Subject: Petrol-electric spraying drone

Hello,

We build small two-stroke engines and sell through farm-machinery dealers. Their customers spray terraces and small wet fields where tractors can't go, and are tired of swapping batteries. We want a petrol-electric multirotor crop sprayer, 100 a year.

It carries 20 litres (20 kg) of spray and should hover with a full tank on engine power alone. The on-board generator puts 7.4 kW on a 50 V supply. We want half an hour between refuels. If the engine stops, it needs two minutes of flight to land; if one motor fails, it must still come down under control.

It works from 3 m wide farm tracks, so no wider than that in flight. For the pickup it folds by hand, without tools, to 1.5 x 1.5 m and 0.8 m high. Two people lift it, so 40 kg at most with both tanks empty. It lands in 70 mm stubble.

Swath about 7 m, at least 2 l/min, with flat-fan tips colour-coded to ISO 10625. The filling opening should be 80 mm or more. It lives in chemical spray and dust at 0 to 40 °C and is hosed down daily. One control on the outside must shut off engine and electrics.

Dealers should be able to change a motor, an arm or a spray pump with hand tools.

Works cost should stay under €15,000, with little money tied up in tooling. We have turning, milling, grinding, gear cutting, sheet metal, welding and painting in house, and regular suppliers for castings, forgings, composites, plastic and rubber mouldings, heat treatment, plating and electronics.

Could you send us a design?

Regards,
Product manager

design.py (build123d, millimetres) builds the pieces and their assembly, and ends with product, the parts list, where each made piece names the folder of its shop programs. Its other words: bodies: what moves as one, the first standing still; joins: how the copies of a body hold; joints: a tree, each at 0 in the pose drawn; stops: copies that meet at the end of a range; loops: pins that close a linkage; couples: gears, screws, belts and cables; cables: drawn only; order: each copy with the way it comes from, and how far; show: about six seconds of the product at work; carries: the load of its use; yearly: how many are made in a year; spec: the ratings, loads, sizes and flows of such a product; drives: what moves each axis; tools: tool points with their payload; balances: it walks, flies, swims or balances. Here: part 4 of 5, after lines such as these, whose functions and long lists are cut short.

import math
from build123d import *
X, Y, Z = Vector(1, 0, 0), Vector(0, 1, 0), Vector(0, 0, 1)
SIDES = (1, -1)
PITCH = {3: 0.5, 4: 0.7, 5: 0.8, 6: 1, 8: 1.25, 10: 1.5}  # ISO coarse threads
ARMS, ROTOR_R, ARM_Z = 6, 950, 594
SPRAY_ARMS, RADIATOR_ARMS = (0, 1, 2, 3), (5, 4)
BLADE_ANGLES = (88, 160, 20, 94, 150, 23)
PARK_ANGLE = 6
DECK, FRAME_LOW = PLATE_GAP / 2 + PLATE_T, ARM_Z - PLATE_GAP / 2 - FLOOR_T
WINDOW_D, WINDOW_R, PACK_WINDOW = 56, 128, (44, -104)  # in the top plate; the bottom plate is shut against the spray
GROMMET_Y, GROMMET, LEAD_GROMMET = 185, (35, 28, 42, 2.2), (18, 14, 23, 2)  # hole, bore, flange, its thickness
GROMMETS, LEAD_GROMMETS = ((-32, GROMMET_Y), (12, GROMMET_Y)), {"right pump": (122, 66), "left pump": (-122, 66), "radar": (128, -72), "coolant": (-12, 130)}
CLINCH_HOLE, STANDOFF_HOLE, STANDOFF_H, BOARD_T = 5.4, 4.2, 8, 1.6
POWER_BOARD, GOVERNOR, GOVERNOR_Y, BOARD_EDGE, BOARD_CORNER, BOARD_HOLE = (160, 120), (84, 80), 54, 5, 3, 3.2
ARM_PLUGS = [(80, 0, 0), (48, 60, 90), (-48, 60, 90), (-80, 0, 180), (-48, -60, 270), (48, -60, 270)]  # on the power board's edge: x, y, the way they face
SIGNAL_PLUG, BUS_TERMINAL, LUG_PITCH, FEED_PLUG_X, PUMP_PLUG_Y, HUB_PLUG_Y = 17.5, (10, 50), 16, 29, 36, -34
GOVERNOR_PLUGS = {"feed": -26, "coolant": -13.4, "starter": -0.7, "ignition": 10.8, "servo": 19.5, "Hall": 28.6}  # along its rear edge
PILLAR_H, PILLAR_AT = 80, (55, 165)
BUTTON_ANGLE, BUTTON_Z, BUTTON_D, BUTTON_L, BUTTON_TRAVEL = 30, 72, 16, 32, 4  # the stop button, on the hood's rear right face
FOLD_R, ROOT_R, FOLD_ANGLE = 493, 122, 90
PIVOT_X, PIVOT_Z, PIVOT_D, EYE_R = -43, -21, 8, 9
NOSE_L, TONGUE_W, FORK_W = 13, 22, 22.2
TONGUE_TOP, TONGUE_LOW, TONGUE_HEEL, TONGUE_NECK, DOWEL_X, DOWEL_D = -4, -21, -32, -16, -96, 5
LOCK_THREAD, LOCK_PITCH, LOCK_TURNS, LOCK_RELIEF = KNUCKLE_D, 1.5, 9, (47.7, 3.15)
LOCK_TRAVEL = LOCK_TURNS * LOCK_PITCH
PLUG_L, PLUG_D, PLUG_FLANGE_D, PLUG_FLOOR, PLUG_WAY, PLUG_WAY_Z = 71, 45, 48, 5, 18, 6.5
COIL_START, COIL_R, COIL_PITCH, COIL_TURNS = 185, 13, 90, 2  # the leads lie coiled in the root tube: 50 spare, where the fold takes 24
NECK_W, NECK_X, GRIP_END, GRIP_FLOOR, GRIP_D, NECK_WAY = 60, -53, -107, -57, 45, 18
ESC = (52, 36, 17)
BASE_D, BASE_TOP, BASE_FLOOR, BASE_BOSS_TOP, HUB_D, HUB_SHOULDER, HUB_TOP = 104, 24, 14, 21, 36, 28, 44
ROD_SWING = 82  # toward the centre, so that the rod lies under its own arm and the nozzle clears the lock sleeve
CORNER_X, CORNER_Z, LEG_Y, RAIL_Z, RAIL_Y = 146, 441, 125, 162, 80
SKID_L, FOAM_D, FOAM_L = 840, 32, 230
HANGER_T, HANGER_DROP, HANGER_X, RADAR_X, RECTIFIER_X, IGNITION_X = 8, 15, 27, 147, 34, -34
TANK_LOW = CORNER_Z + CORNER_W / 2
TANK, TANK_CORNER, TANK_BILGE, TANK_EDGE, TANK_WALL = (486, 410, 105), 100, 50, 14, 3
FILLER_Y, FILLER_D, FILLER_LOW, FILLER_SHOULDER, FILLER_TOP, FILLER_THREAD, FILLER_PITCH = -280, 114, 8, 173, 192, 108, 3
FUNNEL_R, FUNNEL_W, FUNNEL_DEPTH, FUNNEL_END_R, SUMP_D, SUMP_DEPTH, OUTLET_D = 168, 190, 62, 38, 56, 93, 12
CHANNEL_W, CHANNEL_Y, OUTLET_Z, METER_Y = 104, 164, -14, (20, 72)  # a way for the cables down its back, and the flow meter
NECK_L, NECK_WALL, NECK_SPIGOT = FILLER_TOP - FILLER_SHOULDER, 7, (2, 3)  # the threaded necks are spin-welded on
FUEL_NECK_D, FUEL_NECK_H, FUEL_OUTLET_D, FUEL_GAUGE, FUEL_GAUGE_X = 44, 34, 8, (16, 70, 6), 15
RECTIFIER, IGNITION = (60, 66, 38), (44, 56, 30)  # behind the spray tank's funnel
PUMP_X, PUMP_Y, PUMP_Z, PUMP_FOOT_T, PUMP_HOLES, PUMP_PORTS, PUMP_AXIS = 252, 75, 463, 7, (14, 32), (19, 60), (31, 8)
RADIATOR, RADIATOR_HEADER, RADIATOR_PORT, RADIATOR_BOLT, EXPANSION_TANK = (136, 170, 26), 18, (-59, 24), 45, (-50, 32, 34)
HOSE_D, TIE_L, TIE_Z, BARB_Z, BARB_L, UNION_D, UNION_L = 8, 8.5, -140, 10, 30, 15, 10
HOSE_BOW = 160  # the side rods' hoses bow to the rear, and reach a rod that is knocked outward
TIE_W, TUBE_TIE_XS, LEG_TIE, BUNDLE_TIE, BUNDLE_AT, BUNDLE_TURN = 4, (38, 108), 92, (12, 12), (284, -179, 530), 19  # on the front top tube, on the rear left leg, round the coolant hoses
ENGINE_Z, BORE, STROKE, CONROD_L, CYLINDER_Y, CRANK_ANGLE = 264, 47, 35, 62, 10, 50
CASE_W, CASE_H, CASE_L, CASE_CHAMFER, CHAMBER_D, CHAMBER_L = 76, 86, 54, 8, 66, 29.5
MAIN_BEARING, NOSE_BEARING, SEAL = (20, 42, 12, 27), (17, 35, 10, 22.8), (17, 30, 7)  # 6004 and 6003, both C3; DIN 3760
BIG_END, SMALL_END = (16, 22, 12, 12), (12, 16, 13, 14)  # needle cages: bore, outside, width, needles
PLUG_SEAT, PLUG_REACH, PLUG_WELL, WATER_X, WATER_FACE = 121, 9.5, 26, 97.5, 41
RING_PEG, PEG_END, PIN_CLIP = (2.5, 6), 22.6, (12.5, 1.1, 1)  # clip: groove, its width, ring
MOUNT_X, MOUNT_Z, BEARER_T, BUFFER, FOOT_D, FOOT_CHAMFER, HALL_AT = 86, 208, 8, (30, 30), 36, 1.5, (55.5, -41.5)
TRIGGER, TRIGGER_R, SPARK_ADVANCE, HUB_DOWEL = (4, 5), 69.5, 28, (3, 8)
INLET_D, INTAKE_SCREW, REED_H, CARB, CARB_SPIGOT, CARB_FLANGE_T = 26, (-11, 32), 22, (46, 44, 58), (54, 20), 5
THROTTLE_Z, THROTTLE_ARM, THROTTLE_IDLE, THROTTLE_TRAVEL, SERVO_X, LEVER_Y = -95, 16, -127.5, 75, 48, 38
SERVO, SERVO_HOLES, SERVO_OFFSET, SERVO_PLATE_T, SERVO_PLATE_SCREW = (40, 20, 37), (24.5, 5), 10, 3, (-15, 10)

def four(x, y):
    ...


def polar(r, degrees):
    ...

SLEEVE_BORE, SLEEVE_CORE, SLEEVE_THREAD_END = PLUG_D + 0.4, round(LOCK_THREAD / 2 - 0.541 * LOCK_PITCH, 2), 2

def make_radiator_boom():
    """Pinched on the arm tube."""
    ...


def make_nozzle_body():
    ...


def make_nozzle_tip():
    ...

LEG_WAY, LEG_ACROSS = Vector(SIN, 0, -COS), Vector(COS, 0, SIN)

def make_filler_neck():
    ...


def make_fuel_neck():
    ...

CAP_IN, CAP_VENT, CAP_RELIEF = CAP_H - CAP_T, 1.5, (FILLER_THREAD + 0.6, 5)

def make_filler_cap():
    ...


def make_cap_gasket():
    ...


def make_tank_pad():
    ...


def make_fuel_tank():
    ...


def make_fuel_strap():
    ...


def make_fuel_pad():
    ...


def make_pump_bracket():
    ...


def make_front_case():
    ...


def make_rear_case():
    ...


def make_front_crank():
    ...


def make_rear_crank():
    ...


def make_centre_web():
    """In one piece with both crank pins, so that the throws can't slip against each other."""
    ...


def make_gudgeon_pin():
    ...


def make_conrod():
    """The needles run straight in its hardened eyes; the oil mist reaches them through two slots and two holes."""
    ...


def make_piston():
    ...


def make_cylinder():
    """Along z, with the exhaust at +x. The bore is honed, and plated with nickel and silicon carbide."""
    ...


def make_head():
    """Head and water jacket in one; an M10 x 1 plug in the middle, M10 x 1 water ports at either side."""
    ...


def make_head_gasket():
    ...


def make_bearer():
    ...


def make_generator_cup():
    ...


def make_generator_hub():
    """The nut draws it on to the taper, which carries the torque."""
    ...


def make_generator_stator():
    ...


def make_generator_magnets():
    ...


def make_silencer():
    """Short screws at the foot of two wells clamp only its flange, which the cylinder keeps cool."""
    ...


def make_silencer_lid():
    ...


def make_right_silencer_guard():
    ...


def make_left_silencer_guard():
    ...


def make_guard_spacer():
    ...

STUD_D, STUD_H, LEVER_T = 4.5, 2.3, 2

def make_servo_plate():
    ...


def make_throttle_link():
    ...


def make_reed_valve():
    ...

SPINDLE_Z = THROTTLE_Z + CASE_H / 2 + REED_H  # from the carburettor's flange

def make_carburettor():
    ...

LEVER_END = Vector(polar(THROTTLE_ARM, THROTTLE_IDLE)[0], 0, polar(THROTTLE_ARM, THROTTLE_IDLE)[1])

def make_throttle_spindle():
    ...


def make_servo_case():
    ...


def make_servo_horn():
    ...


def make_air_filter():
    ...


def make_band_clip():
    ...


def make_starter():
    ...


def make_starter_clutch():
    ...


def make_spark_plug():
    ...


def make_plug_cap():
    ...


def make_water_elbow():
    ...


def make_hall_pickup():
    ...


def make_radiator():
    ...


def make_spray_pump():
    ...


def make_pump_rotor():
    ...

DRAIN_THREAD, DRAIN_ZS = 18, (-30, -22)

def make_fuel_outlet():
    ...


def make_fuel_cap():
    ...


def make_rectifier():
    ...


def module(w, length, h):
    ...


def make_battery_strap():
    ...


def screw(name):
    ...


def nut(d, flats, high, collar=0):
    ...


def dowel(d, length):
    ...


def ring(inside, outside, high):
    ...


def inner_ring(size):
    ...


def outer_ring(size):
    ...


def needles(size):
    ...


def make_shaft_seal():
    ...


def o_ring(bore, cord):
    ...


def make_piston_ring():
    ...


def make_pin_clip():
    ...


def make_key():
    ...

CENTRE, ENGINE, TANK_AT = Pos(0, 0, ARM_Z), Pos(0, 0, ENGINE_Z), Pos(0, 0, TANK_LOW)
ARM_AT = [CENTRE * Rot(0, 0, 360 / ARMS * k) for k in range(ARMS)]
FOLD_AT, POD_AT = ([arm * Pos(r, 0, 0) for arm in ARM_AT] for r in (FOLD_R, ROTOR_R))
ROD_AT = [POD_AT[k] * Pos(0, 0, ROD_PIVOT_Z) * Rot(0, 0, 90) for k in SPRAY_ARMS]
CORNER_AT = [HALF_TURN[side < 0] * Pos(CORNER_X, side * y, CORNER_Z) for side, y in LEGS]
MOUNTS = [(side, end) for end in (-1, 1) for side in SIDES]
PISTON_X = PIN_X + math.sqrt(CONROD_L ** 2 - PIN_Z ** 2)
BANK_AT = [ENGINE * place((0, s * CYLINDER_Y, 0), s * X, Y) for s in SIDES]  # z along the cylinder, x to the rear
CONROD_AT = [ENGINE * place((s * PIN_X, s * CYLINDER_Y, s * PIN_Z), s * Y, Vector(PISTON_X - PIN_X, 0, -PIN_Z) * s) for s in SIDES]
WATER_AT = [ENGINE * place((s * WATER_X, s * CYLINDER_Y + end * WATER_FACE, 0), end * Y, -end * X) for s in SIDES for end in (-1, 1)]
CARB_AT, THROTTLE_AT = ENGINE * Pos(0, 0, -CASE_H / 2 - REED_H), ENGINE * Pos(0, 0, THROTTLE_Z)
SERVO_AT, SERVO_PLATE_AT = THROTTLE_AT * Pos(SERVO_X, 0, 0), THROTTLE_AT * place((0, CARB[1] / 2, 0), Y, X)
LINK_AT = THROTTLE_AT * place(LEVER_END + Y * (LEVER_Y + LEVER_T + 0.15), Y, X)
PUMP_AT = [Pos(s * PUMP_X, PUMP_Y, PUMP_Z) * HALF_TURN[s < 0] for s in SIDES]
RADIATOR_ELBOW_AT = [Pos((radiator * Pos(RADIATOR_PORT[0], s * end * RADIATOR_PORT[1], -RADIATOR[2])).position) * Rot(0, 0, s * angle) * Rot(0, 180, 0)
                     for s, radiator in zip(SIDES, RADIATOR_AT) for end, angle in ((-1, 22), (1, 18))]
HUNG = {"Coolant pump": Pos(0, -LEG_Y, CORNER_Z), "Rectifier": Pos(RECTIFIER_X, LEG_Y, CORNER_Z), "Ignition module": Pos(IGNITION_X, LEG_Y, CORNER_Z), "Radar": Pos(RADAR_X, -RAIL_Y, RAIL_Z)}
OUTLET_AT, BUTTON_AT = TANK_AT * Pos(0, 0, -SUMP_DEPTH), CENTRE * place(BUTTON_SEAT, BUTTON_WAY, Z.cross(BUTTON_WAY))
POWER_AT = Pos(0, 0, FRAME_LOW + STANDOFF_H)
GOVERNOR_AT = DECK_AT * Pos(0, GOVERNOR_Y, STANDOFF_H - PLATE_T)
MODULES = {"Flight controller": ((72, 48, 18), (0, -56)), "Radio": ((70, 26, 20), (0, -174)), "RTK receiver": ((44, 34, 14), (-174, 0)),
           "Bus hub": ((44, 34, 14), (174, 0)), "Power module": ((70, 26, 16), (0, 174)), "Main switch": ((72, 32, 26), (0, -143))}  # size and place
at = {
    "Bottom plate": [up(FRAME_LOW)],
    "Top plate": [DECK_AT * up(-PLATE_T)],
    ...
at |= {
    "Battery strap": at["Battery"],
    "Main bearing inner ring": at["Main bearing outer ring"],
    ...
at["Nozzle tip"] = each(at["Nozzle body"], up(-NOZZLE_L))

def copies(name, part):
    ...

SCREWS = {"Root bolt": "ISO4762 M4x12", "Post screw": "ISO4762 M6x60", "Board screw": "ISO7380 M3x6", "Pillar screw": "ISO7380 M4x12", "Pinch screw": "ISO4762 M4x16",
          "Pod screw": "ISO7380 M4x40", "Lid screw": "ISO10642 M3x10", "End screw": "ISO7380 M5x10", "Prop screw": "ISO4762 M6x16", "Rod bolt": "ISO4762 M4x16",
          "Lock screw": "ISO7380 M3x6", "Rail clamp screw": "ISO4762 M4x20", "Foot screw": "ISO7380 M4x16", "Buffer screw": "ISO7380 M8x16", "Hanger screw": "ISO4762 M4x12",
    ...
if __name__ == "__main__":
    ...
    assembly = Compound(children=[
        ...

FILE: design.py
        *copies("Filler neck", make_filler_neck()),  # Filler neck
        *copies("Cap gasket", make_cap_gasket()),  # Cap gasket
        *copies("Filler cap", make_filler_cap()),  # Filler cap
        *copies("Tank pad", make_tank_pad()),  # Tank pad
        *copies("Fuel tank", make_fuel_tank()),  # Fuel tank
        *copies("Fuel neck", make_fuel_neck()),  # Fuel neck
        *copies("Fuel cap", make_fuel_cap()),  # Fuel cap
        *copies("Fuel outlet", make_fuel_outlet()),  # Fuel outlet
        *copies("Fuel gauge", module(*FUEL_GAUGE)),  # Fuel gauge
        *copies("Fuel pad", make_fuel_pad()),  # Fuel pad
        *copies("Fuel strap", make_fuel_strap()),  # Fuel strap
        *copies("Rectifier", make_rectifier()),  # Rectifier
        *copies("Pump bracket", make_pump_bracket()),  # Pump bracket
        *copies("Spray pump", make_spray_pump()),  # Spray pump
        *copies("Pump rotor", make_pump_rotor()),  # Pump rotor
        *copies("Frame screw", screw(SCREWS["Frame screw"])),  # Frame screw
        *copies("Radiator boom", make_radiator_boom()),  # Radiator boom
        *copies("Boom screw", screw(SCREWS["Boom screw"])),  # Boom screw
        *copies("Radiator", make_radiator()),  # Radiator
        *copies("Radiator screw", screw(SCREWS["Radiator screw"])),  # Radiator screw
        *copies("Front case", make_front_case()),  # Front case
        *copies("Rear case", make_rear_case()),  # Rear case
        *copies("Case dowel", dowel(4, 12)),  # Case dowel
        *copies("Case screw", screw(SCREWS["Case screw"])),  # Case screw
        *copies("Main bearing outer ring", outer_ring(MAIN_BEARING)),  # Main bearing outer ring
        *copies("Nose bearing outer ring", outer_ring(NOSE_BEARING)),  # Nose bearing outer ring
        *copies("Shaft seal", make_shaft_seal()),  # Shaft seal
        *copies("Front crank", make_front_crank()),  # Front crank
        *copies("Rear crank", make_rear_crank()),  # Rear crank
        *copies("Centre web", make_centre_web()),  # Centre web
        *copies("Conrod", make_conrod()),  # Conrod
        *copies("Piston", make_piston()),  # Piston
        *copies("Gudgeon pin", make_gudgeon_pin()),  # Gudgeon pin
        *copies("Piston ring", make_piston_ring()),  # Piston ring
        *copies("Pin clip", make_pin_clip()),  # Pin clip
        *copies("Ring peg", dowel(*RING_PEG)),  # Ring peg
        *copies("Cylinder", make_cylinder()),  # Cylinder
        *copies("Jacket seal", o_ring(60, 2)),  # Jacket seal
        *copies("Head gasket", make_head_gasket()),  # Head gasket
        *copies("Head", make_head()),  # Head
        *copies("Head bolt", screw(SCREWS["Head bolt"])),  # Head bolt
        *copies("Spark plug", make_spark_plug()),  # Spark plug
        *copies("Plug cap", make_plug_cap()),  # Plug cap
        *copies("Water elbow", make_water_elbow()),  # Water elbow
        *copies("Bearer", make_bearer()),  # Bearer
        *copies("Hall pickup", make_hall_pickup()),  # Hall pickup
        *copies("Hall nut", nut(6, 10, 3)),  # Hall nut
        *copies("Generator stator", make_generator_stator()),  # Generator stator
        *copies("Stator screw", screw(SCREWS["Stator screw"])),  # Stator screw
        *copies("Generator cup", make_generator_cup()),  # Generator cup
        *copies("Generator magnets", make_generator_magnets()),  # Generator magnets
        *copies("Trigger magnet", dowel(*TRIGGER)),  # Trigger magnet
        *copies("Generator hub", make_generator_hub()),  # Generator hub
        *copies("Hub dowel", dowel(*HUB_DOWEL)),  # Hub dowel
        *copies("Hub screw", screw(SCREWS["Hub screw"])),  # Hub screw
        *copies("Key", make_key()),  # Key
        *copies("Crank washer", ring(10.5, 20, 2)),  # Crank washer
        *copies("Crank nut", nut(10, 16, 8.4, 3)),  # Crank nut
        *copies("Starter", make_starter()),  # Starter
        *copies("Silencer", make_silencer()),  # Silencer
        *copies("Silencer lid", make_silencer_lid()),  # Silencer lid
        *copies("Silencer screw", screw(SCREWS["Silencer screw"])),  # Silencer screw
        *copies("Right silencer guard", make_right_silencer_guard()),  # Right silencer guard
        *copies("Left silencer guard", make_left_silencer_guard()),  # Left silencer guard
        *copies("Guard spacer", make_guard_spacer()),  # Guard spacer
        *copies("Guard screw", screw(SCREWS["Guard screw"])),  # Guard screw
        *copies("Reed valve", make_reed_valve()),  # Reed valve
        *copies("Carburettor", make_carburettor()),  # Carburettor
        *copies("Intake screw", screw(SCREWS["Intake screw"])),  # Intake screw
        *copies("Throttle spindle", make_throttle_spindle()),  # Throttle spindle
        *copies("Servo plate", make_servo_plate()),  # Servo plate
        *copies("Servo case", make_servo_case()),  # Servo case
        *copies("Servo horn", make_servo_horn()),  # Servo horn
        *copies("Servo screw", screw(SCREWS["Servo screw"])),  # Servo screw
        *copies("Throttle link", make_throttle_link()),  # Throttle link
        *copies("Link screw", screw(SCREWS["Link screw"])),  # Link screw
        *copies("Air filter", make_air_filter()),  # Air filter
        *copies("Band clip", make_band_clip()),  # Band clip
        *copies("Battery strap", make_battery_strap()),  # Battery strap
        *copies("Main bearing inner ring", inner_ring(MAIN_BEARING)),  # Main bearing inner ring
        *copies("Nose bearing inner ring", inner_ring(NOSE_BEARING)),  # Nose bearing inner ring
        *copies("Big end needles", needles(BIG_END)),  # Big end needles
        *copies("Small end needles", needles(SMALL_END)),  # Small end needles
        *copies("Starter clutch", make_starter_clutch()),  # Starter clutch
        *copies("Nozzle body", make_nozzle_body()),  # Nozzle body
        *copies("Nozzle tip", make_nozzle_tip()),  # Nozzle tip
    ])


# The product's data

def n(name, *numbers):
    """Names of a piece's copies, counted from 0; all of them, if no number is given."""
    return [f"{name}-{k + 1}" for k in numbers or range(len(at[name]))]


def of(k, *names, among=ARMS):
    """The copies that belong to arm, leg or cylinder k."""
    return [copy for name in names for share in [len(at[name]) // among] for copy in n(name, *range(k * share, (k + 1) * share))]


def every(*names):
    return [copy for name in names for copy in n(name)]


def point(frame, *p):
    return [round(v, 3) for v in (frame * Pos(*p)).position]


def way(frame, v):
    return [round(c, 6) for c in (frame * Pos(v)).position - frame.position]


def thread(male, d, start, end, pitch=None):
    return {"male": male, "d": d, "pitch": pitch or PITCH[d], "from": list(start), "to": list(end)}


def made(name, material, finish, **more):
    return name, {"folder": name.lower().replace(" ", "_"), "material": material, "finish": finish, **more}


def unit(name, sold_as, material, finish, grams, **more):
    return name, {"bought": sold_as, "material": material, "finish": finish, "grams": grams, **more}


ALU, SHEET_ALU, PISTON_ALU = "aluminium 6061-T6", "aluminium 5052-H32", "aluminium A356"
STAINLESS, ALLOY_STEEL, CASE_STEEL = "stainless steel 303", "alloy steel 42CrMo4", "case-hardening steel 16MnCr5"
BLACK, SILVER, RED, TANK_WHITE, DARK = "#1b1c1f anodised", "aluminium", "#a8141a anodised", "#dfe2e8 plastic", "black plastic"
MOTOR = "frameless outrunner motor 96 x 14, 100 KV, 50 V 80 A"
CARBURETTOR, SERVO_NAME = "diaphragm carburettor, 26 mm bore", "hobby servo standard 55 g, metal gears, 1 N m, with horn"
STARTER, SPRAY_PUMP = "brushless starter motor 50 V 400 W with planetary gear, one-way clutch and a driver that limits it to 15 A", "brushless motor 44 to 61 V 60 W with diaphragm pump head, 5 l/min, IP67"
GENERATOR, BUFFER_NAME = "frameless permanent-magnet generator 128 x 20, three-phase, 7.4 kW, windings and magnets for 150 C", "silicone rubber buffer mount 30 x 30 M8, two tapped holes"
OUTLET = "spin-weld tank outlet for 8 mm tube, with a strainer in its screw-off drain cap"
STOP_BUTTON = "latching stop button 16 mm, two opening contacts 24 V 1 A, IP65"
A2 = {"material": "stainless steel 304", "finish": "stainless steel"}
WET_SCREWS = ("Pinch screw", "Pod screw", "Pillar screw", "Rod bolt", "Lock screw", "Rail clamp screw", "Foot screw", "Buffer screw", "Hanger screw", "Frame screw", "Radiator screw",
              "Silencer screw", "Plug screw", "Grip screw", "Boom screw", "Guard screw")

PIECES = dict([
    *[made(name, ALU, BLACK) for name in ("Top plate", "Bottom plate", "Root block", "Post", "Plate spacer", "Root tube", "Arm tube", "Pod lid", "Rod clevis",
                                          "Rod knuckle", "Drop rod", "Leg", "Top tube", "Skid", "Side rail", "Cross rail", "Skid tee", "Rail tee", "Cross tee", "Rail clamp",
                                          "Tube hanger", "Rail hanger", "Silencer", "Silencer lid", "Tail rib", "Radiator boom", "Fold plug")],
    *[made(name, ALU, SILVER) for name in ("Motor mount", "Heat sink", "Motor base", "Motor bell", "Bearing spacer", "End washer", "Prop washer", "Ferrule", "Front case", "Rear case",
                                           "Cylinder", "Head", "Generator cup", "Servo plate")],
    *[made(name, ALU, RED) for name in ("Prop adapter", "Engine foot", "Bearer")],
    *[made(name, SHEET_ALU, BLACK) for name in ("Pump bracket", "Fuel strap", "Right silencer guard", "Left silencer guard")],
    *[made(name, STAINLESS, "stainless steel") for name in ("Fold pin", "Motor shaft", "Guard spacer")],
    *[made(name, ALLOY_STEEL, "bright steel") for name in ("Front crank", "Rear crank")],
    *[made(name, CASE_STEEL, "bright steel") for name in ("Centre web", "Conrod")],
    made("Gudgeon pin", "bearing steel 100Cr6", "bright steel"),
    *[made(name, "FR4", "green plastic") for name in ("Power board", "Governor board")],
    *[made(name, "rubber EPDM", "black rubber") for name in ("Root collar", "Cable bush", "Cap gasket")],
    made("Fuel pad", "rubber NBR", "black rubber"),
    *[made(name, "foam", "#3a3b3e rubber") for name in ("Skid sleeve", "Tank pad", "Cover seal")],  # closed-cell nitrile foam
    made("Corner", ALU, "#55585e anodised"),
    made("Piston", PISTON_ALU, SILVER),
    made("Fold socket", ALU, BLACK, threads=[thread(True, LOCK_THREAD, X * -NOSE_L, X * 0, LOCK_PITCH)]),
    made("Lock sleeve", "acetal (POM)", DARK, threads=[thread(False, LOCK_THREAD, Z * -NOSE_L, Z * SLEEVE_THREAD_END, LOCK_PITCH)]),
    made("Cover", "ASA", "#e9ebef plastic"),
    *[made(name, "HDPE", TANK_WHITE) for name in ("Spray tank", "Fuel tank")],
    *[made(name, "HDPE", TANK_WHITE, threads=[thread(True, d, Z * 0, Z * NECK_L, FILLER_PITCH)]) for name, d in (("Filler neck", FILLER_THREAD), ("Fuel neck", FUEL_NECK_D))],
    made("Filler cap", "HDPE", "#1668c8 plastic", threads=[thread(False, FILLER_THREAD, Z * 0, Z * (CAP_IN - CAP_RELIEF[1]), FILLER_PITCH)]),
    made("Generator hub", "steel C45", "brass"),
    made("Throttle link", "acetal (POM)", DARK),
    made("Head gasket", "copper", "copper"),
    *[(name, {"bought": size} | (A2 if name in WET_SCREWS else {})) for name, size in SCREWS.items()],
    ("Rod nut", {"bought": "ISO10511 M4"} | A2),
    *[(name, {"bought": size}) for name, size in {
        "Sleeve ring": "ORING 43x1.5", "Ring peg": "ISO2338 2.5x6", "Hall nut": "ISO4035 M6", "Crank nut": "ISO7040 M10", "Crank washer": "ISO7089 M10", "Buffer washer": "ISO7089 M8", "Wave washer": "DIN137 M4",
        "Clinch nut": "CLINCH M4", "Board standoff": "STANDOFF M3x8", "Socket dowel": "ISO2338 5x45", "Drive pin": "ISO2338 4x20", "Case dowel": "ISO2338 4x12", "Hub dowel": "ISO2338 3x8",
        "Fold clip": "DIN6799 6", "Motor bearing outer ring": "BEARING 6901", "Motor bearing inner ring": "BEARING 6901",
        "Main bearing outer ring": "BEARING 6004", "Main bearing inner ring": "BEARING 6004", "Nose bearing outer ring": "BEARING 6003", "Nose bearing inner ring": "BEARING 6003"}.items()],
    unit("Big end needles", "needle roller and cage assembly for crank pins, 16 x 22 x 12, silvered cage", "bearing steel 100Cr6", "bright steel", 10),
    unit("Small end needles", "needle roller and cage assembly for piston pins, 12 x 16 x 13", "bearing steel 100Cr6", "bright steel", 5.5),
    ("Trigger magnet", {"bought": "MAGNET 4x5", "material": "samarium cobalt"}),
    ("Jacket seal", {"bought": "ORING 60x2", "material": "rubber FKM"}),
    unit("Shaft seal", "rotary shaft seal 17 x 30 x 7, type A, FKM", "rubber FKM", "black rubber", 7),
    unit("Piston ring", "piston ring 47 x 1.5, notched for a peg", "spring steel", "blackened steel", 3, flexible=True),
    unit("Pin clip", "bore circlip DIN 472 12 x 1, groove 12.5 x 1.1", "spring steel", "blackened spring steel", 0.37),
    unit("Grommet", "push-in rubber membrane grommet for a 35 mm hole, 28 bore, 1.5 mm panel", "rubber", "black rubber", 4, flexible=True),
    unit("Lead grommet", "push-in rubber membrane grommet for an 18 mm hole, 14 bore, 1.5 mm panel", "rubber", "black rubber", 1.2, flexible=True),
    unit("Key", "parallel key DIN6885 A 5 x 5 x 16, steel C45", "steel C45", "bright steel", 2.93),
    unit("Pillar", "hexagon standoff M4 x 80, female-female, 7 across flats, aluminium", ALU, SILVER, 7, threads=[thread(False, 4, Z * 0, Z * PILLAR_H)]),
    unit("Buffer plate", BUFFER_NAME, "zinc steel", "zinc steel", 13.7, threads=[thread(False, 8, Z * 0, Z * 8)]),
    unit("Buffer rubber", BUFFER_NAME, "silicone", "black rubber", 20.6),
    unit("Motor stator", MOTOR, "electrical steel and copper", "copper", 370),
    unit("Motor magnets", MOTOR, "steel and neodymium", "bright steel", 135),
    unit("Motor controller", "brushless motor controller 50 V 80 A, potted, with 5.5 mm bullet sockets and a CAN socket", ALU, DARK, 75),
    unit("Propeller CCW", "carbon propeller 32 x 11 inch, anticlockwise", "carbon fibre", "#2c2d30 plastic", 125),
    unit("Propeller CW", "carbon propeller 32 x 11 inch, clockwise", "carbon fibre", "#2c2d30 plastic", 125),
    unit("Nozzle body", "spray nozzle body with drip valve and push-in elbow for 8 mm tube", "PA6-GF30", DARK, 42),
    unit("Nozzle tip", "flat-fan nozzle tip 110-015 in its cap", "acetal (POM)", "#0e8a62 plastic", 8),
    unit("Spray pump", SPRAY_PUMP, "PA6-GF30", DARK, 290),
    unit("Pump rotor", SPRAY_PUMP, "steel", "bright steel", 98),
    unit("Tank outlet", OUTLET, "HDPE", DARK, 12, threads=[thread(True, DRAIN_THREAD, Z * DRAIN_ZS[0], Z * DRAIN_ZS[1], 1.5)]),
    unit("Drain cap", OUTLET, "HDPE", DARK, 6, threads=[thread(False, DRAIN_THREAD, Z * DRAIN_ZS[0], Z * DRAIN_ZS[1], 1.5)]),
    unit("Flow meter", "turbine flow meter 0.5 to 10 l/min, 5 V, IP67, with an 8 mm stem and a push-in tee", "acetal (POM)", DARK, 28),
    unit("Fuel outlet", "spin-weld hose nipple 5 mm, with a push-on fuel filter that is changed through the filler", "HDPE", DARK, 3),
    unit("Fuel gauge", "capacitive level sensor 5 V, IP67, in a weld-on holder", "HDPE", DARK, 10),
    unit("Fuel cap", "vented fuel cap 44 x 3", "HDPE", DARK, 18, threads=[thread(False, FUEL_NECK_D, Z * -14, Z * 0, FILLER_PITCH)]),
    unit("Radiator", "water radiator 136 x 170 x 26 with two M10x1 ports, an expansion tank and a 1.1 bar cap", ALU, BLACK, 350, threads=[
        *[thread(False, 10, (RADIATOR_PORT[0], s * RADIATOR_PORT[1], -RADIATOR[2]), (RADIATOR_PORT[0], s * RADIATOR_PORT[1], 9 - RADIATOR[2]), 1) for s in SIDES],
        *[thread(False, 4, (x, y, 0), (x, y, -8)) for x, y in four(RADIATOR_BOLT, RADIATOR_BOLT)]]),
    unit("Coolant pump", "brushless coolant pump 12 V 18 W, with union nuts and a thermistor in the coolant", "PPS-GF40", "#b3a593 plastic", 130),
    unit("Water elbow", "hose elbow M10x1 with union nut, hose 8 x 12", ALU, SILVER, 10, threads=[thread(True, 10, Z * 0, Z * -7, 1)]),
    unit("Ignition module", "twin CDI ignition module 12 V 6 W", ALU, SILVER, 110),
    unit("Spark plug", "spark plug CM6, M10 x 1", "steel", "white plastic", 14, threads=[thread(True, 10, Z * 0, Z * -PLUG_REACH, 1)]),
    unit("Plug cap", "shielded spark plug cap for CM6", "stainless steel 304", "stainless steel", 16),
    unit("Hall pickup", "Hall sensor M6, 5 V", "stainless steel 304", "stainless steel", 5, threads=[thread(True, 6, Z * -8, Z * (BEARER_T + 3))]),
    unit("Generator stator", GENERATOR, "electrical steel and copper", "copper", 1100),
    unit("Generator magnets", GENERATOR, "steel and neodymium", "bright steel", 330),
    unit("Starter", STARTER, ALU, SILVER, 480),
    unit("Starter clutch", STARTER, "steel", "bright steel", 60),
    unit("Reed valve", "reed valve block, 26 mm bore", "PA6-GF30", "#6c6a74 plastic", 70),
    unit("Carburettor", CARBURETTOR, ALU, "#7c7a84 paint", 190, threads=[
        thread(False, 3, (SERVO_PLATE_SCREW[0], CARB[1] / 2, z), (SERVO_PLATE_SCREW[0], CARB[1] / 2 - 7, z)) for z in (SPINDLE_Z + s * SERVO_PLATE_SCREW[1] for s in SIDES)]),
    unit("Throttle spindle", CARBURETTOR, "brass", "brass", 15, threads=[thread(False, 3, LEVER_END + Y * LEVER_Y, LEVER_END + Y * (LEVER_Y + LEVER_T + STUD_H))]),
    unit("Servo case", SERVO_NAME, ALU, "brass", 50),
    unit("Servo horn", SERVO_NAME, ALU, SILVER, 5, threads=[thread(False, 3, LEVER_END + Y * LEVER_Y, LEVER_END + Y * (LEVER_Y + LEVER_T + STUD_H))]),
    unit("Air filter", "pancake air filter 118 mm with a 54 mm rubber neck", "rubber NBR", "#1d1e22 rubber", 85),
    unit("Band clip", "worm-drive hose clip 50 to 70", "stainless steel 304", "stainless steel", 22),
    unit("Rectifier", "three-phase synchronous rectifier 60 V 200 A, potted, with fins and a 3 W fan", ALU, BLACK, 260),
    unit("Battery", "lithium polymer pack 22.2 V 8 Ah 25 C with protection board, thermistor and QS10 socket", "plastic", "#30343c plastic", 980),
    unit("Pack plug", "battery plug QS10, 180 A", "PA6", DARK, 32),
    unit("Main switch", "solid-state battery switch 60 V 200 A with pre-charge, current output and a bolt-down 200 A 58 V fuse", ALU, DARK, 140),
    unit("Stop button", STOP_BUTTON, "PA6", DARK, 10, threads=[thread(True, BUTTON_D, Z * -10, Z * 0, 1)]),
    unit("Stop knob", STOP_BUTTON, "PA6", "#c0281e plastic", 5),
    unit("Stop nut", STOP_BUTTON, "PA6", DARK, 0.4, threads=[thread(False, BUTTON_D, Z * 0, Z * 3, 1)]),
    unit("Battery strap", "hook-and-loop strap 25 x 300", "fabric", "black fabric", 6),
    *[unit(name, "nylon tie 4 x 100", "PA6", "white plastic", 0.3, flexible=True) for name in ("Hose tie", "Cable tie", "Leg tie")],
    unit("Bundle tie", "nylon tie 4 x 100, black", "PA6", DARK, 0.3, flexible=True),
    unit("Flight controller", "flight controller with damped inertial sensors and barometer, 5 V 3 W", ALU, DARK, 90),
    unit("Radio", "radio control and telemetry receiver 12 V 3 W", "ABS", DARK, 45),
    unit("RTK receiver", "RTK receiver 5 V 1 W", ALU, DARK, 35),
    unit("Bus hub", "CAN bus hub 5 V with two sensor inputs", ALU, DARK, 30),
    unit("Power module", "power module 50 V to 12 V 5 A and 5 V 3 A", ALU, DARK, 55),
    unit("Antenna", "GNSS antenna with compass, on its mast", "ABS", "white plastic", 50),
    unit("Radar", "terrain radar altimeter 12 V 2 W", "ABS", DARK, 95),
])

ROTOR_PIECES = ("Motor bell", "Motor shaft", "Motor magnets", "Motor bearing inner ring", "Bearing spacer", "End washer", "End screw", "Prop adapter", "Drive pin", "Prop washer", "Prop screw")
ARM_PIECES = ("Fold plug", "Sleeve ring", "Cable bush", "Arm tube", "Plug screw", "Motor mount", "Grip screw", "Pinch screw", "Pod lid", "Pod screw", "Heat sink",
              "Motor controller", "Motor base", "Motor stator", "Motor bearing outer ring")
ROD_PIECES = ("Rod knuckle", "Drop rod", "Ferrule", "Nozzle body", "Nozzle tip", "Hose tie")
BANKS = ("right", "left")
BODIES, JOINTS, STOPS, DRIVES, LOOPS, COUPLES, JOINS = {"frame": n("Bottom plate")}, [], [], [], [], [], []


def prop_of(k):
    return n("Propeller CW" if k % 2 else "Propeller CCW", k // 2)


def lid_screws(k):
    return n("Lid screw", 2 * k, 2 * k + 1), n("Lid screw", 2 * (ARMS + k), 2 * (ARMS + k) + 1) if k in SPRAY_ARMS else []


def parked(k):
    """The turn that sets propeller k across its arm, and a little further, so that folded neighbours pass over each other."""
    return (360 / ARMS * k - BLADE_ANGLES[k]) % 180 - 90 + PARK_ANGLE


def joint(name, kind, on, frame, p, axis, **more):
    JOINTS.append({"name": name, "type": kind, "on": on, "moves": more.pop("moves", name), "at": point(frame, *p), "axis": way(frame, axis), **more})


def join(how, first, second):
    count = max(len(first), len(second))
    JOINS.extend([first[k * len(first) // count], second[k * len(second) // count], how] for k in range(count))


for k in range(ARMS):
    arm, sleeve, rotor, rod, fold = (f"{word} {k + 1}" for word in ("arm", "sleeve", "rotor", "rod", "fold"))
    BODIES[arm] = of(k, *ARM_PIECES) + sum(lid_screws(k), [])
    BODIES[sleeve], BODIES[rotor] = of(k, "Lock sleeve"), of(k, *ROTOR_PIECES) + prop_of(k)
    first = {f"{sleeve}.turn": 360 * LOCK_TURNS, rotor: parked(k)} | ({rod: ROD_SWING} if k in SPRAY_ARMS else {})
    joint(fold, "hinge", "frame", FOLD_AT[k], (PIVOT_X, 0, PIVOT_Z), Y, moves=arm, range=[0, FOLD_ANGLE], after=first, holds_by=of(k, "Lock sleeve", "Fold socket"))
    joint(sleeve, "turn-slide", arm, FOLD_AT[k], (0, 0, 0), X, range={"turn": [0, 360 * LOCK_TURNS], "slide": [0, LOCK_TRAVEL]})  # it rides on the plug, and its thread is the socket's
    COUPLES.append({"follows": f"{sleeve}.slide", "drive": f"{sleeve}.turn", "ratio": LOCK_PITCH / 360, "between": of(k, "Lock sleeve", "Fold socket")})
    joint(rotor, "hinge", arm, POD_AT[k], (0, 0, HUB_SHOULDER), Z)
    STOPS += [{"joint": fold, "at": end, "between": of(k, "Fold plug", "Fold socket")} for end in (0, FOLD_ANGLE)]
    STOPS += [{"joint": f"{sleeve}.slide", "at": end, "between": of(k, "Lock sleeve", name)} for end, name in ((0, "Fold plug"), (LOCK_TRAVEL, "Plug screw"))]
    DRIVES.append({"joint": rotor, "by": of(k, "Motor stator", "Motor magnets"), "rated": 3.5, "peak": 7, "speed": 27000})
    if k in SPRAY_ARMS:
        BODIES[arm] += of(k, "Rod clevis", "Wave washer", "Rod bolt", "Rod nut", among=4)
        BODIES[rod] = of(k, *ROD_PIECES, among=4)
        joint(rod, "hinge", arm, ROD_AT[k], (0, 0, 0), X, range=[-ROD_SWING, ROD_SWING], holds_by=of(k, "Wave washer", "Rod knuckle", among=4))
        STOPS += [{"joint": rod, "at": end, "between": of(k, "Rod knuckle", "Rod clevis", among=4)} for end in (-ROD_SWING, ROD_SWING)]
    else:
        BODIES[arm] += of(RADIATOR_ARMS.index(k), "Radiator boom", "Boom screw", "Radiator", "Radiator screw", among=2) + of(2 + RADIATOR_ARMS.index(k), "Water elbow", among=4)

BODIES["crank"] = every("Front crank", "Rear crank", "Centre web", "Big end needles", "Main bearing inner ring", "Nose bearing inner ring", "Generator cup", "Generator magnets",
                        "Trigger magnet", "Generator hub", "Hub dowel", "Hub screw", "Key", "Crank washer", "Crank nut", "Starter clutch")
joint("crank", "hinge", "frame", ENGINE, (0, 0, 0), Y)
# The starter gives 8 N m at 10 A and 12 at its limit of 15 A. A compression takes 17 J, 10 N m in the mean; the spinning masses carry the crank over its peak
DRIVES.append({"joint": "crank", "by": every("Starter", "Starter clutch"), "rated": 8, "peak": 12, "speed": 2880})  # once running, the pistons drive it at 8100 rpm
for k, side in enumerate(BANKS):
    conrod, piston, pump = f"{side} conrod", f"{side} piston", f"{side} pump"
    BODIES[conrod] = n("Conrod", k)
    BODIES[piston] = of(k, "Piston", "Gudgeon pin", "Pin clip", "Ring peg", "Piston ring", "Small end needles", among=2)
    BODIES[pump] = n("Pump rotor", k)
    joint(conrod, "hinge", "crank", CONROD_AT[k], (0, 0, 0), Z)
    joint(piston, "slide", "frame", BANK_AT[k], (0, 0, PISTON_X), Z)
    joint(pump, "hinge", "frame", at["Pump rotor"][k], (0, 0, 0), Z)
    LOOPS.append({"between": [conrod, piston], "at": point(CONROD_AT[k], CONROD_L, 0, 0), "axis": [0, 1, 0]})
    DRIVES.append({"joint": pump, "by": of(k, "Spray pump", "Pump rotor", among=2), "rated": 0.15, "peak": 0.3, "speed": 18000})

BODIES |= {"servo": n("Servo horn") + n("Link screw", 1), "link": n("Throttle link"), "throttle": n("Throttle spindle") + n("Link screw", 0)}
joint("servo", "hinge", "frame", SERVO_AT, (0, LEVER_Y, 0), -Y, range=[0, THROTTLE_TRAVEL])

joint("link", "hinge", "servo", LINK_AT, (SERVO_X, 0, LEVER_T / 2), Z)
joint("throttle", "hinge", "frame", THROTTLE_AT, (0, 0, 0), -Y)
LOOPS.append({"between": ["link", "throttle"], "at": point(LINK_AT, 0, 0, LEVER_T / 2), "axis": [0, 1, 0]})
DRIVES.append({"joint": "servo", "by": every("Servo case", "Servo horn"), "rated": 0.33, "peak": 1, "speed": 400})
BODIES["stop"] = n("Stop knob")
joint("stop", "slide", "frame", BUTTON_AT, (0, 0, 0), -Z, range=[0, BUTTON_TRAVEL], holds_by=every("Stop button", "Stop knob"))
STOPS += [{"joint": "stop", "at": end, "between": every("Stop knob", "Stop button")} for end in (0, BUTTON_TRAVEL)]

for how, pairs in {
    "clamp": [("Motor mount", "Arm tube"), ("Band clip", "Air filter")],
    "glue": [("Root block", "Root tube"), ("Root tube", "Fold socket"), ("Arm tube", "Fold plug"), ("Motor stator", "Motor base"), ("Motor magnets", "Motor bell"), ("Motor controller", "Pod lid"),
             ("Rod knuckle", "Drop rod"), ("Ferrule", "Drop rod"), ("Nozzle body", "Drop rod"), ("Leg", "Corner"), ("Top tube", "Corner"), ("Leg", "Skid tee"),
             ("Cross rail", "Cross tee"), ("Generator magnets", "Generator cup"), ("Trigger magnet", "Generator cup"), ("Fuel pad", "Bottom plate"), ("Tank pad", "Bottom plate"),
             ("Cover seal", "Bottom plate"),
             ("End screw", "Motor shaft"), ("Prop screw", "Motor shaft"), ("Hub screw", "Generator hub"),  # thread glue; all other screws have it too, except the silencer guards'
             *[(name, "Top plate") for name in (*MODULES, "Antenna")]],  # double-sided foam tape
    "press": [("Root collar", "Root tube"), ("Socket dowel", "Fold socket"), ("Motor bearing outer ring", "Motor base"), ("Motor bearing inner ring", "Motor shaft"),
              ("Motor shaft", "Motor bell"), ("Drive pin", "Prop adapter"), ("Ring peg", "Piston"), ("Case dowel", "Front case"),
              ("Nose bearing outer ring", "Front case"), ("Nose bearing inner ring", "Front crank"), ("Hub dowel", "Generator hub"), ("Gudgeon pin", "Piston"), ("Plug cap", "Spark plug"),
              ("Air filter", "Carburettor"), ("Pack plug", "Battery"), ("Flow meter", "Tank outlet"),
              ("Nozzle tip", "Nozzle body")],  # a quarter-turn bayonet cap
    "snap": [("Fold clip", "Fold pin"), ("Piston ring", "Piston"), ("Pin clip", "Piston"), ("Grommet", "Bottom plate"), ("Lead grommet", "Bottom plate")],
    "weld": [("Tank outlet", "Spray tank"), ("Fuel outlet", "Fuel tank"), ("Fuel gauge", "Fuel tank"), ("Filler neck", "Spray tank"), ("Fuel neck", "Fuel tank"), ("Silencer lid", "Silencer")],
    "tie": [("Battery strap", "Battery"), ("Hose tie", "Drop rod")],
}.items():
    for first, second in pairs:
        join(how, n(first), n(second))
join("glue", n("Cable bush"), [copy for k in range(ARMS) for copy in of(k, "Fold plug", "Motor mount")])
join("glue", n("Rail tee"), n("Side rail", 0, 1, 0, 1))
join("glue", n("Skid sleeve"), n("Skid", 0, 1, 0, 1))
join("press", n("Board standoff"), every("Bottom plate", "Top plate"))
join("press", n("Centre web"), every("Rear crank", "Front crank"))
join("press", n("Shaft seal"), every("Front case", "Rear case"))
join("press", n("Main bearing outer ring"), every("Front case", "Rear case"))
join("press", n("Main bearing inner ring"), every("Front crank", "Rear crank"))
join("press", n("Clinch nut"), every("Bottom plate", "Pump bracket"))
join("tie", every("Cable tie", "Leg tie"), n("Top tube", 0, 0) + n("Leg", 3))
join("clamp", n("Rail clamp"), n("Cross rail"))
join("clamp", n("Radiator boom"), n("Arm tube", *RADIATOR_ARMS))


# Order of assembly

def put(copies, side=None, travel=30, **more):
    return {"put": copies, **({"from": list(side), "travel": travel} if side is not None else {}), **more}


def fit(name, *numbers, travel=None, side=Z):
    """Each copy comes in along its own axis; copies that come the same way share a step."""
    steps = {}
    for k in numbers or range(len(at[name])):
        steps.setdefault(tuple(v + 0.0 for v in way(at[name][k], side)), []).extend(n(name, k))
    return [put(copies, axis, travel or int(SCREWS[name].split("x")[1]) + 3) for axis, copies in steps.items()]


def aside(name, steps, side, travel):
    return [{"group": name, "steps": steps}, put(["@" + name], side, travel)]


def bearing(kind, k, side, travel):
    return put(n(f"{kind} bearing outer ring", k) + n(f"{kind} bearing inner ring", k), side, travel)


def engine_steps():
    # Case halves, cylinder feet, reed block and silencers go on with liquid gasket, which isn't drawn
    crank = [put(n("Centre web"))]
    for k, (s, half) in enumerate(zip(SIDES, ("Rear crank", "Front crank"))):
        crank += [put(n("Big end needles", k), s * Y, 30), put(n("Conrod", k), s * Y, 30), put(n(half), s * Y, 15)]
    # Each case half stands on the press's table and takes its bearings by their outer rings; warmed to 100 C with them, it then slides on to the cold crank
    front = [put(n("Front case")), bearing("Nose", 0, Y, 85), bearing("Main", 0, Y, 45), put(n("Case dowel"), Y, 10)]
    rear = [put(n("Rear case")), bearing("Main", 1, -Y, 45)]
    steps = [*crank, *aside("front case", front, -Y, 135), *aside("rear case", rear, Y, 95), *fit("Shaft seal", side=-Z, travel=48),
             put(n("Bearer", 0), -Y, 80), put(n("Bearer", 1), Y, 35), *fit("Hall pickup", travel=25), *fit("Hall nut", travel=10),
             put(every("Starter", "Starter clutch"), Y, 25), *fit("Case screw"), put(n("Generator stator"), -Y, 70), *fit("Stator screw"), *fit("Key", travel=8),
             *aside("generator rotor", [put(n("Generator cup")), put(n("Generator magnets"), Y, 32), put(n("Trigger magnet"), Y, 10), put(n("Generator hub"), -Y, 22), put(n("Hub dowel"), -Y, 10),
                                        *fit("Hub screw")], -Y, 65),
             put(n("Crank washer"), -Y, 16), put(n("Crank nut"), -Y, 14)]
    for k, (side, end) in enumerate(MOUNTS):
        steps += [put(of(k, "Buffer rubber", "Buffer plate", among=4), end * Y, 10), put(n("Buffer washer", 2 * k), -end * Y, 5), *fit("Buffer screw", 2 * k)]
    for k, s in enumerate(SIDES):
        piston = [put(n("Piston", k)), put(n("Ring peg", k), -Y, 10), put(n("Piston ring", k), s * X, 8)]
        steps += [put(n("Small end needles", k), Y, 15), *aside(f"{BANKS[k]} piston group", piston, s * X, 35), put(n("Gudgeon pin", k), Y, 46),
                  *fit("Pin clip", 2 * k, 2 * k + 1, travel=6),
                  put(n("Cylinder", k), s * X, 70), put(n("Jacket seal", k), s * X, 20), put(n("Head gasket", k), s * X, 5), put(n("Head", k), s * X, 25)]
    steps += [*fit("Head bolt"), *fit("Spark plug", travel=35), *fit("Plug cap", travel=28), *fit("Water elbow", 0, 1, 2, 3, travel=10)]
    for k, side in enumerate(BANKS):
        steps += aside(f"{side} silencer", [put(n("Silencer", k)), put(n("Silencer lid", k), Y, 10)], Y, 20)
    steps += [*fit("Silencer screw", travel=105), put(n("Reed valve"), -Z, 10)]
    carb = [put(every("Carburettor", "Throttle spindle")), put(n("Servo plate"), X, 50), *fit("Servo screw", 0, 1), put(every("Servo case", "Servo horn"), Y, 35),
            *fit("Servo screw", 2, 3, 4, 5), put(n("Throttle link"), Y, 6), *fit("Link screw")]
    return [*steps, *aside("intake", carb, -Z, 20), *fit("Intake screw"), *aside("filter", [put(n("Air filter")), put(n("Band clip"), Z, 20)], -Z, 25)]


def gear_steps():
    steps = []
    for end in (0, 1):
        rail = [put(n("Cross rail", end)), put(n("Rail clamp", 2 * end), X, 190), put(n("Rail clamp", 2 * end + 1), -X, 190), *fit("Rail clamp screw", 2 * end, 2 * end + 1)]
        if not end:
            rail += [put(n("Rail hanger", 1), X, 150), put(n("Rail hanger", 0), X, 150), put(n("Radar"), -Z, 10), *fit("Hanger screw", 6, 7)]
        rail += [put(n("Cross tee", 2 * end), X, 40), put(n("Cross tee", 2 * end + 1), -X, 40)]
        steps += aside("rear rail", rail, Y, 60) if end else [*rail, put(n("Side rail"), Y, 60)]
    steps += [*fit("Lock screw", 12, 13, 14, 15), *aside("power pack", engine_steps(), Z, 130), *fit("Engine foot", travel=10), *fit("Foot screw"),
              *fit("Buffer washer", 1, 3, 5, 7, travel=5), *fit("Buffer screw", 1, 3, 5, 7),
              put(n("Guard spacer"), Y, 15), put(every("Right silencer guard", "Left silencer guard"), Y, 70), *fit("Guard screw")]
    for end, hung in enumerate(((0,), (1, 2))):
        legs, hangers = (2 * end, 2 * end + 1), [2 * k + j for k in hung for j in (0, 1)]
        frame = [put(n("Top tube", end)), *[put(n("Tube hanger", k), X, 210) for k in hangers[::-1]], put(every(*[list(HUNG)[k] for k in hung]), -Z, 10), *fit("Hanger screw", *hangers),
                 *fit("Corner", *legs, side=X, travel=30), *fit("Leg", *legs, travel=40)]
        for k in legs:
            frame += [put(n(tee, k), way(CORNER_AT[k], LEG_WAY), travel) for tee, travel in (("Rail tee", 170), ("Skid tee", 40))]
        steps += aside(f"leg frame {end + 1}", [*frame, *fit("Lock screw", *legs, *[k + 4 for k in legs])], Y * (2 * end - 1), 60)
    return [*steps, put(n("Skid"), -Y, 580), *fit("Lock screw", 8, 9, 10, 11), *fit("Skid sleeve", side=-Z, travel=FOAM_L + 5), put(n("Post"), Z, 14)]


def centre_steps():
    steps = [put(n("Bottom plate")), put(n("Clinch nut", 0, 1, 2, 3), Z, 5), put(every("Grommet", "Lead grommet"), Z, 8), put(n("Cover seal"), Z, 5), put(n("Board standoff", 0, 1, 2, 3), -Z, 12),
             put(n("Power board"), Z, 10), *fit("Board screw", 0, 1, 2, 3), put(n("Plate spacer"), Z, 10), put(n("Tail rib"), Z, 10), *fit("Rib screw", 0, 1)]
    for k, arm in enumerate(ARM_AT):
        root = [put(of(k, "Root tube")), put(of(k, "Root collar"), way(arm, X), 215), put(of(k, "Fold socket"), way(arm, X), 55), put(of(k, "Socket dowel"), way(arm, Y), 50),
                put(n("Root block", 2 * k + 1), way(arm, -X), 105), put(n("Root block", 2 * k), way(arm, -X), 25), *fit("Root screw", 2 * k, 2 * k + 1)]
        steps += [*aside(f"root {k + 1}", root, Z, 60), *fit("Root bolt", *range(4 * k, 4 * k + 4))]
    deck = [put(n("Top plate")), put(n("Board standoff", 4, 5, 6, 7), -Z, 12), put(n("Governor board"), Z, 10), *fit("Board screw", 4, 5, 6, 7), put(n("Pillar"), Z, 10),
            *fit("Pillar screw", 0, 1, 2, 3)]
    steps += [*aside("deck", deck, Z, 20), *fit("Root bolt", *range(4 * ARMS, 8 * ARMS)), *fit("Rib screw", 2, 3, 4, 5),
              put(every("Fuel pad", "Tank pad"), -Z, 10), *aside("fuel tank", [put(n("Fuel tank")), put(n("Fuel neck"), Z, 8), put(n("Fuel outlet"), -Z, 12), put(n("Fuel gauge"), -Y, 5)], -Z, 45),
              put(n("Fuel strap"), -Z, 130), *fit("Frame screw", 4, 5, 6, 7), put(n("Fuel cap"), Z, 20)]
    for k, s in enumerate(SIDES):
        steps += aside(f"{BANKS[k]} bracket", [put(n("Pump bracket", k)), put(n("Clinch nut", *range(4 + 4 * k, 8 + 4 * k)), -s * X, 5)], -Z, 20)
    return [*steps, *fit("Frame screw", 0, 1, 2, 3)]


def arm_steps(k):
    out, across = way(ARM_AT[k], X), way(ARM_AT[k], Y)
    sink_screws, clevis_screws = lid_screws(k)
    bell = [put(of(k, "Motor bell")), put(of(k, "Motor magnets"), -Z, 25), put(of(k, "Motor shaft"), -Z, 60)]
    motor = [put(of(k, "Motor base")), bearing("Motor", 2 * k, -Z, 12), put(of(k, "Bearing spacer"), Z, 30), bearing("Motor", 2 * k + 1, Z, 12), put(of(k, "Motor stator"), Z, 25),
             *aside(f"bell {k + 1}", bell, Z, 40), put(of(k, "End washer"), -Z, 5), *fit("End screw", k)]
    lid = [put(of(k, "Pod lid")), put(of(k, "Heat sink"), -Z, 10), put(sink_screws, Z, 16)]
    if k in SPRAY_ARMS:
        lid += [put(n("Rod clevis", k), -Z, 10), put(clevis_screws, Z, 16)]
    mount = [put(of(k, "Motor mount")), put(n("Cable bush", 2 * k + 1), way(ARM_AT[k], -X), 70)]
    arm = [put(of(k, "Fold plug")), put(n("Cable bush", 2 * k), out, 70), put(of(k, "Sleeve ring"), out, 50), put(of(k, "Lock sleeve"), out, 90), put(of(k, "Arm tube"), out, 70)]
    if k in RADIATOR_ARMS:
        arm += [put(n("Radiator boom", RADIATOR_ARMS.index(k)), out, 95), *fit("Boom screw", RADIATOR_ARMS.index(k))]
    arm += [*fit("Plug screw", k), *aside(f"mount {k + 1}", mount, out, 55), *fit("Grip screw", 2 * k, 2 * k + 1), put(of(k, "Pinch screw"), Z, 30),
            *aside(f"motor {k + 1}", motor, Z, 15), *aside(f"lid {k + 1}", [*lid, put(of(k, "Motor controller"), Z, 10)], -Z, 15), put(of(k, "Pod screw"), -Z, 45)]
    steps = [*aside(f"outer arm {k + 1}", arm, out, 60), put(of(k, "Fold pin"), across, 55), put(of(k, "Fold clip"), -Z, 12)]
    if k in SPRAY_ARMS:
        rod = [put(n("Drop rod", k)), put(n("Ferrule", 2 * k), Z, 15), put(n("Ferrule", 2 * k + 1), -Z, 15), put(n("Rod knuckle", k), Z, 25), put(n("Nozzle body", k), -Z, 25),
               put(n("Nozzle tip", k), -Z, 15), put(n("Hose tie", k), in_place="tied")]
        steps += [*aside(f"drop rod {k + 1}", rod, -Z, 20), put(n("Wave washer", k), across, 10), *fit("Rod bolt", k), *fit("Rod nut", k, travel=10)]
    else:
        side = RADIATOR_ARMS.index(k)
        steps += [put(n("Radiator", side), -Z, 40), *fit("Radiator screw", 2 * side, 2 * side + 1), put(of(2 + side, "Water elbow", among=4), -Z, 10)]
    return [*steps, *aside(f"adapter {k + 1}", [put(of(k, "Prop adapter")), put(of(k, "Drive pin"), Z, 22)], Z, 35)]


ORDER = [
    *gear_steps(),
    *aside("spray tank", [put(n("Spray tank")), put(n("Filler neck"), Z, 8), put(n("Tank outlet"), -Z, 12), put(n("Drain cap"), -Z, 12)], Z, 240), put(n("Flow meter"), Y, 14),
    *aside("centre frame", centre_steps(), Z, 170), *fit("Post screw"),
    *[put(of(k, "Spray pump", "Pump rotor", among=2), s * X, 10) for k, s in enumerate(SIDES)], *fit("Frame screw", *range(8, 16)),
    put(n("Cap gasket"), Z, 5), put(n("Filler cap"), Z, 25),
    *[step for k in range(ARMS) for step in arm_steps(k)],
    put(every(*MODULES, "Antenna", "Battery"), Z, 10), put(every("Battery strap", "Cable tie", "Leg tie", "Bundle tie"), in_place="tied"), put(n("Pack plug"), -Y, 10),
    *aside("cover", [put(n("Cover")), put(every("Stop button", "Stop knob"), way(BUTTON_AT, Z), 36), *fit("Stop nut", travel=34)], Z, 150), *fit("Pillar screw", 4, 5, 6, 7),
    put(every("Propeller CCW", "Propeller CW"), Z, 20), put(n("Prop washer"), Z, 5), *fit("Prop screw"),
]


#
# Rails: the 50 V bus on the power board, held at 49.2 V. It takes 148 A from the generator (3 phase leads) through the rectifier (2 leads), and 200 A from two 22.2 V packs in series
#        through the main switch and its 200 A fuse: hover on the packs alone is 160 A, for two minutes and more. Each of the four leads has a two-hole lug on two 85 A terminals.
#        Plus lies on the left at packs, switch and rectifier, and on the right on the board: each pair has a half twist, so that its loops cancel at the compass
#        12 V 5 A and 5 V 3 A from the power module (fused 5 A on the bus). 12 V 3 A and 5 V 3 A for the power pack from the governor board (fused 20 A on the bus).
# Rotors: each motor has 3 phase leads from the 80 A controller in its pod; each controller has 2 bus leads (XT90, fused 80 A) and a CAN lead from the power board, through root, fold and arm.
#        A rotor takes 24 A in hover at the take-off mass of 53 kg, and 73 A at its peak; the flight controller holds the six to 300 A together.
#        The leads are plugged at both ends. They are laid in the root tubes before the top plate goes on, and their single bullets pass the bushes one by one.
# Spray pumps: their own drivers, 3-core leads (bus through a 3 A fuse, return, speed signal) from the power board.
# Starter (15 A at most), ignition, coolant pump with its thermistor, throttle servo and Hall pickup: each has its lead to the governor board, which switches the first two
#        and passes the pickup's pulse on to the ignition. It reads the packs' current at the main switch, and holds their charge to 8 A. Plug leads come from the ignition module.
# Flight controller: fed by the power module; leads to radio, RTK receiver (and on to its antenna), governor, and bus hub (and on to radar, flow meter, fuel gauge and power board).
# Stop: the button on the cover opens the ignition's supply with one contact and the main switch with the other, so the whole aircraft is dead; pulled out, it switches on.
#        In flight the radio's kill command disarms the rotors over CAN, and the governor opens the ignition.

BLACK_LEAD, RED_LEAD, HOSE = "black rubber", "#a3201c rubber", "#d6d4cf rubber"
WORLD = Pos(0, 0, 0)


def on(body, frame, *corners):
    return [(body, (frame * Pos(*p)).position) for p in corners]


def fixed(*corners):
    return on("frame", WORLD, *corners)


def cable(d, finish, corners, bend=None):
    """Straight runs between the corners, joined by arcs of radius bend, or the widest that fit."""
    bodies, spots = zip(*corners)
    runs = [b - a for a, b in zip(spots, spots[1:])]
    ways = [run.normalized() for run in runs]
    halves = [0, *[math.tan(math.radians(a.get_angle(b)) / 2) for a, b in zip(ways, ways[1:])], 0]
    through = [(bodies[0], spots[0], ways[0])]
    for k in range(1, len(runs)):
        r = min(bend or 6 * d, *[runs[j].length / (halves[j] + halves[j + 1] + 1e-9) for j in (k - 1, k)])
        before, after = ways[k - 1], ways[k]
        through.append((bodies[k], spots[k] - before * r * halves[k], before))
        if halves[k] > 0.4:
            through.append((bodies[k], spots[k] + (after - before).normalized() * r * (math.hypot(1, halves[k]) - 1), (before + after).normalized()))
        through.append((bodies[k], spots[k] + after * r * halves[k], after))
    through.append((bodies[-1], spots[-1], ways[-1]))
    through = [stop for k, stop in enumerate(through) if k == len(through) - 1 or (stop[1] - through[k + 1][1]).length > 1.5]
    return {"d": d, "finish": finish, "through": [[body, [round(v, 2) for v in p], [round(v, 4) for v in heading]] for body, p, heading in through]}


def signal_side(k):
    """The side of arm k's power plug on which its signal plug lies."""
    return 1 if k in (0, 2, 5) else -1


def coil(across):
    """The three leads lie side by side, and start and end at the top of the tube."""
    return [(COIL_START + COIL_PITCH * k / 6, *polar(COIL_R, 90 - 7.5 * across - 60 * k)) for k in range(6 * COIL_TURNS + 1)]


def arm_cables(k):
    x, y, facing = ARM_PLUGS[k]
    plug, arm, side = POWER_AT * Pos(x, y, BOARD_T) * Rot(0, 0, facing), f"arm {k + 1}", signal_side(k)
    far, near = (RED_LEAD, BLACK_LEAD)[::side]
    for d, finish, at_plug, height, across in ((5, far, -5.45 * side, 5, -4.7 * side), (5, near, 5.45 * side, 5, 0.4 * side), (3, BLACK_LEAD, SIGNAL_PLUG * side, 2.5, 4.6 * side)):
        yield cable(d, finish, on("frame", plug, (0, at_plug, height), (20, at_plug, height)) + on("frame", ARM_AT[k], (ROOT_R + 8, 1.4 * across, -6), *coil(across))
                    + on("frame", FOLD_AT[k], (DOWEL_X + 10, across, 9)) + on(arm, FOLD_AT[k], (PLUG_FLOOR + 10, across, PLUG_WAY_Z), (110, across, -14), (230, across, 14))
                    + on(arm, POD_AT[k], (GRIP_FLOOR - 20, across, -4), (-ESC[0] / 2, across, -4)))
    for across in (-3.6, 0, 3.6):
        yield cable(3.4, BLACK_LEAD, on(arm, POD_AT[k], (ESC[0] / 2, across, -9), (36.7, across, -9), (36.7, across, HUB_SHOULDER - 3)))


def spray_hoses(k):
    s, pump = SIDES[k], PUMP_AT[k]
    outlet, inlet = ((pump * Pos(x, -45, -56)).position for x in PUMP_PORTS)
    top = (pump * Pos(PUMP_AXIS[0], -42, 38)).position
    sump, y = TANK_LOW - SUMP_DEPTH + OUTLET_Z, METER_Y[1]
    yield cable(HOSE_D, HOSE, fixed((s * 26, y, sump), (s * 90, y, sump), (s * 262, inlet.Y - 22, 332), (inlet.X, inlet.Y, 375), inlet), 80)
    side, far = SPRAY_ARMS[3 * k], SPRAY_ARMS[1 + k]
    starts = {side: fixed(top, top + Z * 28, (s * 420, top.Y / 2 + HOSE_BOW, 520), (s * 640, top.Y / 2 + HOSE_BOW, 500)) + on(f"arm {side + 1}", WORLD, (s * 850, 10.2, 522)),
              far: fixed(outlet, outlet - Z * 44, (s * 214, outlet.Y + 34, outlet.Z - 44), (s * 214, 178, 425), (s * 250, 290, 528), (s * 330, 570, 505))
              + on(f"arm {far + 1}", WORLD, (s * 430, 755, 522))}
    for arm, start in starts.items():
        rod = f"rod {arm + 1}"
        yield cable(HOSE_D, HOSE, start + on(rod, at["Hose tie"][arm], (0, 10.4, 68), (0, 10.4, -90)) + on(rod, at["Nozzle body"][arm], (36, 0, 32), (36, 0, 7)), 110)


def barb(body, elbow, straight):
    return on(body, elbow, (0, BARB_L, BARB_Z), (0, BARB_L + straight, BARB_Z))


def coolant_hoses():
    """One loop: pump, right head, right radiator, left radiator, left head."""
    across = []
    for k, s in enumerate(SIDES):
        front, rear = WATER_AT[2 * k:2 * k + 2]
        inner, outer = (barb(f"arm {RADIATOR_ARMS[k] + 1}", elbow, 80) for elbow in RADIATOR_ELBOW_AT[2 * k:2 * k + 2])
        yield cable(12, HOSE, on("frame", at["Coolant pump"][0], (s * 25.5, 25.5, -38), (s * 42, 42, -38)) + barb("frame", front, 88)[::-1], 60)
        tied = [on("frame", at["Bundle tie"][k], (0, beside, -60), (0, beside, 40)) for beside in (0, BUNDLE_TIE[1])]
        yield cable(12, HOSE, barb("frame", rear, 66) + fixed((s * 112, -84, 402), (s * 170, -88, 446), (s * 243, -88, 446)) + tied[1] + outer[::-1], 60)
        across.append(inner + tied[0][::-1] + fixed((s * 235, -104, 444)))
    yield cable(12, HOSE, across[0] + across[1][::-1], 60)


def engine_cables():
    front, back, low = LEG_Y - RECTIFIER[1] / 2, LEG_Y + RECTIFIER[1] / 2, CORNER_Z - HANGER_DROP - RECTIFIER[2] + 10
    for k in range(3):
        x, z = polar(55, 20 * k)
        end = RECTIFIER_X + 12 * (1 - k)
        yield cable(8, BLACK_LEAD, on("frame", ENGINE, (x, -68, z), (x, -41, z)) + fixed((82 - 15 * k, -41, 335), (70 - 12 * k, -20, 384 - 6 * k), (60 - 12 * k, 40, 380 - 6 * k), (end, front - 22, low), (end, front, low)), 26)
    for s, finish in ((1, RED_LEAD), (-1, BLACK_LEAD)):
        x, z = GROMMETS[1][0] - 5.2 * s, FRAME_LOW + STANDOFF_H + BOARD_T + 8
        yield cable(9, finish, fixed((x + 6, back, low), (x + 6, GROMMET_Y + 1, low), (x, GROMMET_Y, 520), (x, GROMMET_Y, z), (x, 136, z - 2 * s), (3, 88, z - 6 * s),
                                     (s * BUS_TERMINAL[0], POWER_BOARD[1] / 2, z), (s * BUS_TERMINAL[0], BUS_TERMINAL[1], z)), 27)
    for k, s in enumerate(SIDES):
        x, z, face = IGNITION_X + 8 * s, 412 + 2 * s, LEG_Y - IGNITION[1] / 2
        yield cable(5, BLACK_LEAD, on("frame", at["Plug cap"][k], (0, 34, 33), (0, 55, 33)) + fixed((s * 165, 2, 365), (s * 110, 66, z - 2), (x, face - 20, z), (x, face, z)), 50)
    ends = {"starter": (5, -3, -7, [(-39, GROMMET_Y, 340), (-6, 196, ENGINE_Z), (-6, CASE_L + BEARER_T + 95, ENGINE_Z)]),
            "ignition": (4, 3, -1.5, [(-33.5, GROMMET_Y, 410), (-33.5, LEG_Y + IGNITION[1] / 2, 410)]),
            "servo": (3, 8, 3, [(-29, GROMMET_Y, 376), (40, 180, 296), (44, 150, 192), (60, 50, 192), (60, 14, 194), (60, 10, ENGINE_Z + THROTTLE_Z + SERVO[1] / 2)]),
            "Hall": (3, 12, 7, [(-25, GROMMET_Y, 380), (44, 182, 300), (50, 152, 198), (52, 20, 200), (HALL_AT[0], -28, ENGINE_Z + HALL_AT[1]), (HALL_AT[0], 8 - CASE_L, ENGINE_Z + HALL_AT[1])])}
    for name, (d, x, beside, end) in ends.items():
        yield cable(d, BLACK_LEAD, from_governor(name, x) + fixed((x, WINDOW_R + 4, ARM_Z + 2), (GROMMETS[0][0] + beside, GROMMET_Y, ARM_Z + 2), *end), 3.2 * d)
    x, y = LEAD_GROMMETS["coolant"]
    yield cable(4, BLACK_LEAD, from_governor("coolant", x) + fixed((x, y + 2, TANK_TOP), (-40, -60, TANK_TOP), (-90, -152, TANK_TOP), *round_tank(-1),
                (-170, -152, 449), (-70, -150, 410), (-45, -LEG_Y, 408), (-22, -LEG_Y, 408)), 12.5)


TANK_TOP = TANK_LOW + TANK[2] + 4


def round_tank(s):
    return [(s * 200, -160, TANK_TOP), (s * 238, -148, TANK_TOP), (s * 238, -148, 480), (s * 210, -146, 451)]


def from_governor(name, x):
    return on("frame", GOVERNOR_AT, (GOVERNOR_PLUGS[name], GOVERNOR[1] / 2, BOARD_T + 2.5), (x, WINDOW_R + 4 - GOVERNOR_Y, BOARD_T + 2.5))
